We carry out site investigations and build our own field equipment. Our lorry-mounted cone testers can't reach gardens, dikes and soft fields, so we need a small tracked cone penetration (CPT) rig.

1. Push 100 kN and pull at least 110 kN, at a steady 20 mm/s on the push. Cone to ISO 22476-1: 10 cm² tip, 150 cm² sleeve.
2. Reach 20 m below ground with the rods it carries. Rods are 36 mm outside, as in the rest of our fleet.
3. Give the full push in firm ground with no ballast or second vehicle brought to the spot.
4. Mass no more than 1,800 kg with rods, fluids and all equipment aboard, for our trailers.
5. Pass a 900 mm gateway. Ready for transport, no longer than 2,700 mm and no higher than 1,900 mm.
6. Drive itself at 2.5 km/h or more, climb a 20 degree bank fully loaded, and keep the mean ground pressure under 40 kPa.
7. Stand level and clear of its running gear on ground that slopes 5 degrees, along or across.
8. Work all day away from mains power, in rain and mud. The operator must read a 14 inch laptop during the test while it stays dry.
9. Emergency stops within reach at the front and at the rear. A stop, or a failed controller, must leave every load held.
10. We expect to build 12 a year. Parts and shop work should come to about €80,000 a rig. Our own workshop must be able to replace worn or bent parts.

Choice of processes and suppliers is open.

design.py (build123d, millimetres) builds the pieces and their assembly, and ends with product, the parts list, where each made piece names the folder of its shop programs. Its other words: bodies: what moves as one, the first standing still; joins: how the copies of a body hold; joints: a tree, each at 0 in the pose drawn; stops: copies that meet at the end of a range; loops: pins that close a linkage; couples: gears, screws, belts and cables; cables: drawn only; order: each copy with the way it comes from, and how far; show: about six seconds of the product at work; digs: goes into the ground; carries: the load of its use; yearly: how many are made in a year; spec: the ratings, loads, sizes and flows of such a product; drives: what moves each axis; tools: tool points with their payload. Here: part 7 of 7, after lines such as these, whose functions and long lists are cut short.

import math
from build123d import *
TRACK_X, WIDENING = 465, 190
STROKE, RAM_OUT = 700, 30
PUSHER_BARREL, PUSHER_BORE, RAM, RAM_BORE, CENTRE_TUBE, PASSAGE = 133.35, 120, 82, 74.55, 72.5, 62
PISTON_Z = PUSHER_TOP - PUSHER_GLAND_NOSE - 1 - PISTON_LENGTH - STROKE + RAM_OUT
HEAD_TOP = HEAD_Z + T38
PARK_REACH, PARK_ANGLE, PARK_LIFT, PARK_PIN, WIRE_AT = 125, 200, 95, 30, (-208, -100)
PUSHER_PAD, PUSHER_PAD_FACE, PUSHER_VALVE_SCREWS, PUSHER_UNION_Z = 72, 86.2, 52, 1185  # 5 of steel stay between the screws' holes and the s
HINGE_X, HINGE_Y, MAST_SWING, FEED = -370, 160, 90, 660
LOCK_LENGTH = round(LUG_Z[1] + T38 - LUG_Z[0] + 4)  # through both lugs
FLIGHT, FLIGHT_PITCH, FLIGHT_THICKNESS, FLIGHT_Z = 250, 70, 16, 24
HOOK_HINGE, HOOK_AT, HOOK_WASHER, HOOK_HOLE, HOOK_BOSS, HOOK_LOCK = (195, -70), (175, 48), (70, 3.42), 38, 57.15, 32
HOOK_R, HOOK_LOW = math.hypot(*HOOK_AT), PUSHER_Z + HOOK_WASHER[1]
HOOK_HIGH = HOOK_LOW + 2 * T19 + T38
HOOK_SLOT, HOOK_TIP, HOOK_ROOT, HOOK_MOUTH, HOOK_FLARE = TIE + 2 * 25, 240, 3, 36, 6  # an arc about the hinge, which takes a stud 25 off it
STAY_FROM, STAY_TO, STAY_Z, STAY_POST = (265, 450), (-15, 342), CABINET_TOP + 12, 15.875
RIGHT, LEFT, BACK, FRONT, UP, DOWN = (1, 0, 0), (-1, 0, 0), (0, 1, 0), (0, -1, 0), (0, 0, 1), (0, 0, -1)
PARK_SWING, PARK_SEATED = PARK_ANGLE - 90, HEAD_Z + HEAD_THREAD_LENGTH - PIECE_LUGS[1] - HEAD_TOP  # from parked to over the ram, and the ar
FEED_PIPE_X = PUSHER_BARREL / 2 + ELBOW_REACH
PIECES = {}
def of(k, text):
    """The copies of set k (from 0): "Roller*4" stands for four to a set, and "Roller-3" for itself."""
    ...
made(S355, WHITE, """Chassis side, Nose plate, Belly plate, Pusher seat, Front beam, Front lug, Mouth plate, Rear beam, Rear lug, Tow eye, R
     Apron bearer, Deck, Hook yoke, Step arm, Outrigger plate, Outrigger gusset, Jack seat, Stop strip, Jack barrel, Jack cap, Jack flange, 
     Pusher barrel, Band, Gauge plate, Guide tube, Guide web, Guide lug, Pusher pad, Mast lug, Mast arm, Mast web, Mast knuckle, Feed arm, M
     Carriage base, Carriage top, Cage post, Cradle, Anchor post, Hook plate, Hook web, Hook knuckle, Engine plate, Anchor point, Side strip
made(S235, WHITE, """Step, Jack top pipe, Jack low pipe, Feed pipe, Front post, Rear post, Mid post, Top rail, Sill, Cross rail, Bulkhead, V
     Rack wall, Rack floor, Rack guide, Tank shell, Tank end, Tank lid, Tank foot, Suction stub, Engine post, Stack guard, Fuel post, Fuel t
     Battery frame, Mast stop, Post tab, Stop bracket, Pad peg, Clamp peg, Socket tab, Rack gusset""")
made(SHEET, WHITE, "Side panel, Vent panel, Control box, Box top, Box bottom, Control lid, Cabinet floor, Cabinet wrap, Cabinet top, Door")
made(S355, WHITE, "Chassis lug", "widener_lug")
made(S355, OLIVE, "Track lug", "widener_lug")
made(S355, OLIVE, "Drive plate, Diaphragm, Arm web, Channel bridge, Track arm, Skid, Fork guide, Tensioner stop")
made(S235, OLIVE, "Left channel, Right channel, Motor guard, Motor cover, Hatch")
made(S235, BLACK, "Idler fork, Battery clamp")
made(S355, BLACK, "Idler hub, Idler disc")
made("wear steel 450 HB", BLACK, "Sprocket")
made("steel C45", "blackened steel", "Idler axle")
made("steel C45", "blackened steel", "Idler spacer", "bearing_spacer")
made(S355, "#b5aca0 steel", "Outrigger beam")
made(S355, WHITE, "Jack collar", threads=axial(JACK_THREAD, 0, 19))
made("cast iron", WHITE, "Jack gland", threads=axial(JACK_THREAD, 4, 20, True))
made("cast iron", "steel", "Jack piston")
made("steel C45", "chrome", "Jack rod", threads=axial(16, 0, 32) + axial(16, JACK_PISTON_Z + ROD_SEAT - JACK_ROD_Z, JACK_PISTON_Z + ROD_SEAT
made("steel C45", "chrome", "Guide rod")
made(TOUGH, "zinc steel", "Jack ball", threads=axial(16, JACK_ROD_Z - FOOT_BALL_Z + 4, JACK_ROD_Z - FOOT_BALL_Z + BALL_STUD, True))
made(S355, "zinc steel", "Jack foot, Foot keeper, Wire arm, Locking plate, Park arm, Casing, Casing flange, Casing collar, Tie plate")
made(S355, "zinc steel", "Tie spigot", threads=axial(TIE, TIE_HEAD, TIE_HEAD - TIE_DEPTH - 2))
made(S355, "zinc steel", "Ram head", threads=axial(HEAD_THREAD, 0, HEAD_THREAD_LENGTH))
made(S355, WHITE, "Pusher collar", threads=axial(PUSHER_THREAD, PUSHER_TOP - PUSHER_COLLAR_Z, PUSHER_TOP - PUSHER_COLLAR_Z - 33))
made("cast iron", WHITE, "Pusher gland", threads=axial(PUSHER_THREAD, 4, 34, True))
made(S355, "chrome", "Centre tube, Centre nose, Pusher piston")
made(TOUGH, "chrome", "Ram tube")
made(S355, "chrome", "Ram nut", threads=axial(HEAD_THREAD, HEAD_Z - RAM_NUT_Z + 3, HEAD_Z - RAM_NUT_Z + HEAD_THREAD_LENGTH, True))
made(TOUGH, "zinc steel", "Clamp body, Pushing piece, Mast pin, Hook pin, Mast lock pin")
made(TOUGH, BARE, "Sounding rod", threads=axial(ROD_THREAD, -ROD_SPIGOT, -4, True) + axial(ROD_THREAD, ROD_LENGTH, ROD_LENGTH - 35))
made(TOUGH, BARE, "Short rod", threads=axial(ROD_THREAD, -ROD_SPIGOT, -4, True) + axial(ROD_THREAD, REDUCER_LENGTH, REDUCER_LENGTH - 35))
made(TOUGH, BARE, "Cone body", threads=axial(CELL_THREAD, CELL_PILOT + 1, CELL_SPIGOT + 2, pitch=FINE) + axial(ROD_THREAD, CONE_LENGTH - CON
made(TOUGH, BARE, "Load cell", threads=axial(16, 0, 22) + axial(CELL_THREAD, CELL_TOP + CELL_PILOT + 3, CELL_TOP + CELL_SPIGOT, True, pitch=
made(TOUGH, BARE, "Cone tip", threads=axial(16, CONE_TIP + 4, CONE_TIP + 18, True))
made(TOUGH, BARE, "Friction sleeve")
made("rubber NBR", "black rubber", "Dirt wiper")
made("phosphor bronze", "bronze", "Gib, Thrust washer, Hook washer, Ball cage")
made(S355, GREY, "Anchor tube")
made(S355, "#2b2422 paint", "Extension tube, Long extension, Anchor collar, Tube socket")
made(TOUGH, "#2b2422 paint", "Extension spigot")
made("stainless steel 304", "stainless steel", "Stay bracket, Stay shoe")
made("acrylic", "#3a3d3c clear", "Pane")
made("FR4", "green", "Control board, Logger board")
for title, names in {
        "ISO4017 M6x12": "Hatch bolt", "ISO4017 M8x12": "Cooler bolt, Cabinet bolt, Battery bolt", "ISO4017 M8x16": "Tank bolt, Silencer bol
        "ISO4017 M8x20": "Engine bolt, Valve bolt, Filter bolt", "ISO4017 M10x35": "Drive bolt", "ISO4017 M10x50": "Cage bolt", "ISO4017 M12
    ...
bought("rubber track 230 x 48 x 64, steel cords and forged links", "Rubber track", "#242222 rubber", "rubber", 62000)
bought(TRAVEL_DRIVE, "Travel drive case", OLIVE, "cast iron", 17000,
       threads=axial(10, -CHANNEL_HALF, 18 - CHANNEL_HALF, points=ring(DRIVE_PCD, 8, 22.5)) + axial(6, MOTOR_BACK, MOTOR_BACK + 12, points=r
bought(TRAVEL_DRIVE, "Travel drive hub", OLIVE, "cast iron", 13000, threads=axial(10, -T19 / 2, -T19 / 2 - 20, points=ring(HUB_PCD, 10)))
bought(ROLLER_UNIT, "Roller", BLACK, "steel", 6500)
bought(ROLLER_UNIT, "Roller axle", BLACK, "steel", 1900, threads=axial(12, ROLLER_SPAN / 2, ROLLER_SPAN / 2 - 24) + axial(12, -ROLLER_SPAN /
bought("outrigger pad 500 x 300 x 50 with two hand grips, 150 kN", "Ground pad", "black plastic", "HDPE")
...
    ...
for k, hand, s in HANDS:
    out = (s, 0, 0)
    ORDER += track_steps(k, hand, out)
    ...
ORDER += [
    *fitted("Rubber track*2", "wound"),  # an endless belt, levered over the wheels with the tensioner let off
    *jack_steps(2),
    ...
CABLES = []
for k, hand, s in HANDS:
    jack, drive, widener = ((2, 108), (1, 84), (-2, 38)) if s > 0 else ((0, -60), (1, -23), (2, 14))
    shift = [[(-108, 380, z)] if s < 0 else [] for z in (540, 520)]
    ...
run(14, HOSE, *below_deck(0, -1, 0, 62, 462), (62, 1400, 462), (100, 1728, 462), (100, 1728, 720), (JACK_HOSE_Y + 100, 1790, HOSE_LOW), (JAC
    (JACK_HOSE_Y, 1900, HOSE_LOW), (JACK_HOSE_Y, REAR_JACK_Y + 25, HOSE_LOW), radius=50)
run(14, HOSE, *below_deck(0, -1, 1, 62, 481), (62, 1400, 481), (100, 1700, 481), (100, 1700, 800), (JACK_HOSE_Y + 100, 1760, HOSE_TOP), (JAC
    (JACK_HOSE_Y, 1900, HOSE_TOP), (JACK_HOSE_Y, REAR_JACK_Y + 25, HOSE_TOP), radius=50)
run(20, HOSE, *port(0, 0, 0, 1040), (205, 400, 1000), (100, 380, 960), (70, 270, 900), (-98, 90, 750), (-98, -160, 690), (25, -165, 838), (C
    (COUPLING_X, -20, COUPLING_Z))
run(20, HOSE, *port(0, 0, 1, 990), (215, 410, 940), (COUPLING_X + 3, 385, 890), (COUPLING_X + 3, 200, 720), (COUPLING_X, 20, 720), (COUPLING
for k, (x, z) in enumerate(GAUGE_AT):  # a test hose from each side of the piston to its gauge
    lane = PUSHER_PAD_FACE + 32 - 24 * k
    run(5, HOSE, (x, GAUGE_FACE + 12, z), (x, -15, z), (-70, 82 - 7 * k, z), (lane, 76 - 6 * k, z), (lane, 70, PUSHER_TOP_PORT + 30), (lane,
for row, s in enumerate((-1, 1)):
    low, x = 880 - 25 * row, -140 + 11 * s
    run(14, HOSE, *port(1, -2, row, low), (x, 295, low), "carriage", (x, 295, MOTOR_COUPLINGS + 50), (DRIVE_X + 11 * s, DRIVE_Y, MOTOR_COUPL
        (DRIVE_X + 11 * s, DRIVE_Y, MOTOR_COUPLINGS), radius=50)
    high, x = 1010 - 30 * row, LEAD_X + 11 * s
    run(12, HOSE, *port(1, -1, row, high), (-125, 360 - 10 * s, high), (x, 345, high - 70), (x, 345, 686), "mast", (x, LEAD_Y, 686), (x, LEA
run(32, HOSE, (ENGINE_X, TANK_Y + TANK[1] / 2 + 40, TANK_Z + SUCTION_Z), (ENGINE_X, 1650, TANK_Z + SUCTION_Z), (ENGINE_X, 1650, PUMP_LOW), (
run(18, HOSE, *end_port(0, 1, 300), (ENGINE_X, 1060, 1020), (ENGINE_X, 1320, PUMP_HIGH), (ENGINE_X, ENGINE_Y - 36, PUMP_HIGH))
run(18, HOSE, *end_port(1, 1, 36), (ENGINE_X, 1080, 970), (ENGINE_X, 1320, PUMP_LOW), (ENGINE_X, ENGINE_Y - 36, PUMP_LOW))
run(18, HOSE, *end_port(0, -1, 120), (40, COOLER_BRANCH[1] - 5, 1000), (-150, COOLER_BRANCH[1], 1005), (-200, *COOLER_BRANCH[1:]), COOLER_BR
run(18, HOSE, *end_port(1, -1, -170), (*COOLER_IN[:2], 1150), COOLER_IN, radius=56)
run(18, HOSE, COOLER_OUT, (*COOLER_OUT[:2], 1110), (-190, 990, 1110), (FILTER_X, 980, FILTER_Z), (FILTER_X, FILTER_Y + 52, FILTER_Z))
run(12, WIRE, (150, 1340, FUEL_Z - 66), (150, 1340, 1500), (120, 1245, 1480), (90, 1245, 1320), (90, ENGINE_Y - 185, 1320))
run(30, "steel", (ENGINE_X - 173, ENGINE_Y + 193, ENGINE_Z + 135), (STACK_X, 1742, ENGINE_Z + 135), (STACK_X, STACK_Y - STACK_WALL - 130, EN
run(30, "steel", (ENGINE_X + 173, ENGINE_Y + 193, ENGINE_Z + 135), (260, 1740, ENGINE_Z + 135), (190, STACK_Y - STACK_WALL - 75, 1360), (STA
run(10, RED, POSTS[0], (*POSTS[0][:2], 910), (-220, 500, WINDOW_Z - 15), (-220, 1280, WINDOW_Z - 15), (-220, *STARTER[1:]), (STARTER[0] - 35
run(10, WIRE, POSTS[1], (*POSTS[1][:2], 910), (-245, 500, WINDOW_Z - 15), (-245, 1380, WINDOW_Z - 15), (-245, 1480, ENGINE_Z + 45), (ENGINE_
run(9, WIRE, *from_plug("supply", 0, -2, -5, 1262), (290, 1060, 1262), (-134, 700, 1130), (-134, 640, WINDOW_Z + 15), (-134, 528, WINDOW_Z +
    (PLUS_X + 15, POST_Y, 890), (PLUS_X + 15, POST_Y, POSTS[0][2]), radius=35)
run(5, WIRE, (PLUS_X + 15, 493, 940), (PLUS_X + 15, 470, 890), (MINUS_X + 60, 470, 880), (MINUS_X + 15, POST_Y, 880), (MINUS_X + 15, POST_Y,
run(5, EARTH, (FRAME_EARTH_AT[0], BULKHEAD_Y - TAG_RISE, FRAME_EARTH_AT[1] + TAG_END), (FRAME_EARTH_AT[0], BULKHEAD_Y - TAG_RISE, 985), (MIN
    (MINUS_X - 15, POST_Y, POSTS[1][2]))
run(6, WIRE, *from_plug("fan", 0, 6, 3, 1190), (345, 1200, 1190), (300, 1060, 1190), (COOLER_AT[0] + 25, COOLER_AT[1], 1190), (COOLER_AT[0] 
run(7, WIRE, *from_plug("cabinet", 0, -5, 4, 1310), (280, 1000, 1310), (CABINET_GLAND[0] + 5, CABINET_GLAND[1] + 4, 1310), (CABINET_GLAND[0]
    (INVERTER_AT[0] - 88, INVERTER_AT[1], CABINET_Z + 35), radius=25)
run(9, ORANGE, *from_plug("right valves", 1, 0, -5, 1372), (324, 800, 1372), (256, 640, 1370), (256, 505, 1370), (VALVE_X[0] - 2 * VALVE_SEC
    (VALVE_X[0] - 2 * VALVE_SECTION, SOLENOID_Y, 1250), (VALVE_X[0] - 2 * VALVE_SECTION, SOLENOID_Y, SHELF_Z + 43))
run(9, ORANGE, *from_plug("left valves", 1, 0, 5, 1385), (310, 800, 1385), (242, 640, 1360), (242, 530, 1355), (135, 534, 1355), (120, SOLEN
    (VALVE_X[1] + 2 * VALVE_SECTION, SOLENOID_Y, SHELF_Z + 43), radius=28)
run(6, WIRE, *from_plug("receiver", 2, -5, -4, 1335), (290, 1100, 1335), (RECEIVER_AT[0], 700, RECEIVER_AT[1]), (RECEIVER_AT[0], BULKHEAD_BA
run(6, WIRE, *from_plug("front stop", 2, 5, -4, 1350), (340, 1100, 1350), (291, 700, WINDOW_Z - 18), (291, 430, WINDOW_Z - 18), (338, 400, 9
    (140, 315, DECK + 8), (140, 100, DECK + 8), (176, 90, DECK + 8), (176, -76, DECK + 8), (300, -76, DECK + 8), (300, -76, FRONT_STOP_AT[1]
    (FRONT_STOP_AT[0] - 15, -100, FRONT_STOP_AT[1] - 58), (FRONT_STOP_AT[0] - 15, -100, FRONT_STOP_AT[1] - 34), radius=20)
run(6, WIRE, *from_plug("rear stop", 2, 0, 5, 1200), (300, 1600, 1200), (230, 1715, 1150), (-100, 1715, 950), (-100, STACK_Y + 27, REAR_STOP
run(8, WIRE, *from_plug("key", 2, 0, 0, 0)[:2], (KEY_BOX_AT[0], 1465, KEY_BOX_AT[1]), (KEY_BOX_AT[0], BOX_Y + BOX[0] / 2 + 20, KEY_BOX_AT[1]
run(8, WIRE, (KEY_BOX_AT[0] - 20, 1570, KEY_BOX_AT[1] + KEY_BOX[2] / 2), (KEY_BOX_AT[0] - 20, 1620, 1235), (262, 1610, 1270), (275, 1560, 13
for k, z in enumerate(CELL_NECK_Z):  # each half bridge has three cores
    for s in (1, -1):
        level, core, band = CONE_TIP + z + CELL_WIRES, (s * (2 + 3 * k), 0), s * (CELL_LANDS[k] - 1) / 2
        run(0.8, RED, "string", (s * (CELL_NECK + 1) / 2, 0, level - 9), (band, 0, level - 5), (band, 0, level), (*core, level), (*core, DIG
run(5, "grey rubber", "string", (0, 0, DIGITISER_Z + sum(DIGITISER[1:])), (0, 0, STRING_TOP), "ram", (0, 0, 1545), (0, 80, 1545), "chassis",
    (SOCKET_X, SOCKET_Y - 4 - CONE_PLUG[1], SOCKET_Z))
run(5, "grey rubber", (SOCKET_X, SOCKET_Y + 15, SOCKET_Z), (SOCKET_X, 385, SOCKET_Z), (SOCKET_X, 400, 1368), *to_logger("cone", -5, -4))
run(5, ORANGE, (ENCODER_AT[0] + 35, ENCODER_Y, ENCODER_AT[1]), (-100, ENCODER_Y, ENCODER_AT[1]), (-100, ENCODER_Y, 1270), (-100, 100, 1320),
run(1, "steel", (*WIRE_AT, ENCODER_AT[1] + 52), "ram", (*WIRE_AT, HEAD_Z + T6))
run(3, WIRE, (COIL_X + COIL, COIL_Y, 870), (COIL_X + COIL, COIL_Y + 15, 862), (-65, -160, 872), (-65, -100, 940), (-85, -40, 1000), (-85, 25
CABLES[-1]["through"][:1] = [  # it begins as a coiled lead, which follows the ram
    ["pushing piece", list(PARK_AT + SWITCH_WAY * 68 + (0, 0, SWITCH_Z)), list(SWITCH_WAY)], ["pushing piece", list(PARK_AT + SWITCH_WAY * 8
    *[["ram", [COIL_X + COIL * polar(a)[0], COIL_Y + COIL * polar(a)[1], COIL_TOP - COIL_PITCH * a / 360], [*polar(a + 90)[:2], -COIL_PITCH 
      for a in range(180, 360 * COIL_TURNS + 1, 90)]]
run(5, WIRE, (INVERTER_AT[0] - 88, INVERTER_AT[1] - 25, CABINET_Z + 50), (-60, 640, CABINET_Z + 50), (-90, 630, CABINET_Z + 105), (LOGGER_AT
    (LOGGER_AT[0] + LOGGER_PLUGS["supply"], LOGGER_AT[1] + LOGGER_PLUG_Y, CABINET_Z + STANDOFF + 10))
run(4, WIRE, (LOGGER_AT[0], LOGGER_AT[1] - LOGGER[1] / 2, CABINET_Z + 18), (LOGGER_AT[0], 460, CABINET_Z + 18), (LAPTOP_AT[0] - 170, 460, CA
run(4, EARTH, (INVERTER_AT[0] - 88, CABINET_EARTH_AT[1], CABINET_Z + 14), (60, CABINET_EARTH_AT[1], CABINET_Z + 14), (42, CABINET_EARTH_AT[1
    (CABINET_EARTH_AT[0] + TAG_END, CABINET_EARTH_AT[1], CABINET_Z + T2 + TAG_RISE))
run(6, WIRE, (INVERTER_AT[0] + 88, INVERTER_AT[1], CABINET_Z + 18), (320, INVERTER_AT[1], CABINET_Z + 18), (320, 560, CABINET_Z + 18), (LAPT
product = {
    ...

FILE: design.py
    "pieces": PIECES,
    "bodies": BODIES,
    "joins": JOINS,
    "joints": JOINTS,
    "stops": STOPS,
    "couples": COUPLES,
    "loops": [{"between": ["stay rod", "door"], "at": [*STAY_TO, STAY_Z], "axis": UP}],
    "drives": DRIVES,
    "tools": [{"on": "Ram head-1", "at": [0, 0, HEAD_TOP], "payload_kg": 130}],  # 20 m of rods
    "digs": of(0, STRING + ", Anchor tube, Anchor point, Flight"),
    "carries": [{"on": ["Step-1"], "newtons": 1200}],
    # 12 V rail: 50 Ah battery and 20 A alternator. From the plus post, 35 mm2 behind 200 A to the starter, and 6 mm2 behind 30 A to the control board's blade fuses;
    #   all returns, and the frame's earth, go through the isolator on the minus post.
    #   Cabinet, 10 A behind 15 A: logger and inverter, whose 230 V feeds only the laptop; it has an earth lead to the cabinet, and a third core to the control box.
    #   Cooler fan, 8 A behind 10 A: its relay on the control board. Receiver, 0.2 A: serial line to the controller.
    # Valve rail, 12 V 10 A behind 15 A: from two stop relays in series. Each coil has its own channel through the key, one contact of each stop button and one of the receiver,
    #   and its own 0.1 s watchdog, which the controller must keep beating. Channel A also holds the ignition relay in the start box, and so stops the engine.
    #   With either relay open the spools centre and the dump valves unload the pump; the check valves hold the jacks, the widening and the ram, and the springs close the travel brakes.
    #   Each bank has a high-side switch with a current sensor, which is off unless a lever is moved.
    #   Each of the 20 solenoids and the 2 dump valves (1.2 A) has a low-side MOSFET and a diode, by the two orange 12-core looms.
    #   Right bank: right widening, rear jack, pusher, right drive, right jack. Left bank: anchor, anchor feed, left jack, left drive, left widening.
    # 5 V rails, 0.2 A: a regulator on each board. The logger feeds and reads the cone's digitiser (12 V, RS-485), the depth encoder and the proximity switch, and has USB to the laptop.
    #   No two of its plugs are alike: supply 2 pins, switch (12 V) 3 in one row, cone (12 V) 4, encoder (5 V) 6.
    "cables": CABLES,
    "order": ORDER,
    "show": [
        {"move": {"right widening": -WIDENING, "left widening": -WIDENING, **dict.fromkeys(JACK_NAMES, 250)}, "seconds": 0.5},
        {"move": {"right drive": -360, "left drive": -360, "mast lock": LOCK_LENGTH, "left hook lock": 12}, "seconds": 0.7},
        {"move": {"right widening": 0, "left widening": 0, **dict.fromkeys(JACK_NAMES, 0), "mast": MAST_SWING, "left hook": 90}, "seconds": 0.7},
        {"move": {"mast lock": 0, "left hook lock": 0}, "seconds": 0.2},
        {"move": {"anchor feed": FEED, "anchor": 360 * FEED / FLIGHT_PITCH}, "seconds": 1.1, "steady": True},
        {"move": {"pusher": STROKE - RAM_OUT, "park arm.slide": PARK_LIFT}, "seconds": 0.7},
        {"move": {"park arm.turn": -PARK_SWING}, "seconds": 0.4},
        {"move": {"park arm.slide": PARK_SEATED}, "seconds": 0.2},
        {"move": {"bayonet": 90}, "seconds": 0.3},
        {"move": {"pusher": STRING_PUSH - RAM_OUT}, "seconds": 0.6},
        {"move": {"pusher": -RAM_OUT, "string": STRING_PUSH}, "seconds": 1, "steady": True}],
    "spec": {
        "size": [1160, 2690, None], "grams": 1550000, "volts": 12,
        "loads": [{"joint": "anchor", "newton_metres": 2500}, {"in": "Pusher barrel-1", "bar": 10 * PRESSURE}, {"in": "Jack barrel-1", "bar": 10 * PRESSURE},
                  {"on": "Hook plate-2", "newtons": 46000, "way": DOWN, "at": list(Vector(*HOOK_HINGE, HOOK_HIGH) + Vector(HOOK_AT) * (HOOK_TIP - 10) / HOOK_R)}],
        "flows": [{"of": "oil", "bar": 10 * PRESSURE, "in": [FEED_PIPE_X, 0, PUSHER_UNION_Z], "out": [(PUSHER_BORE + CENTRE_TUBE) / 4, 0, PISTON_Z - 10], "bore": 7}],
    },
}
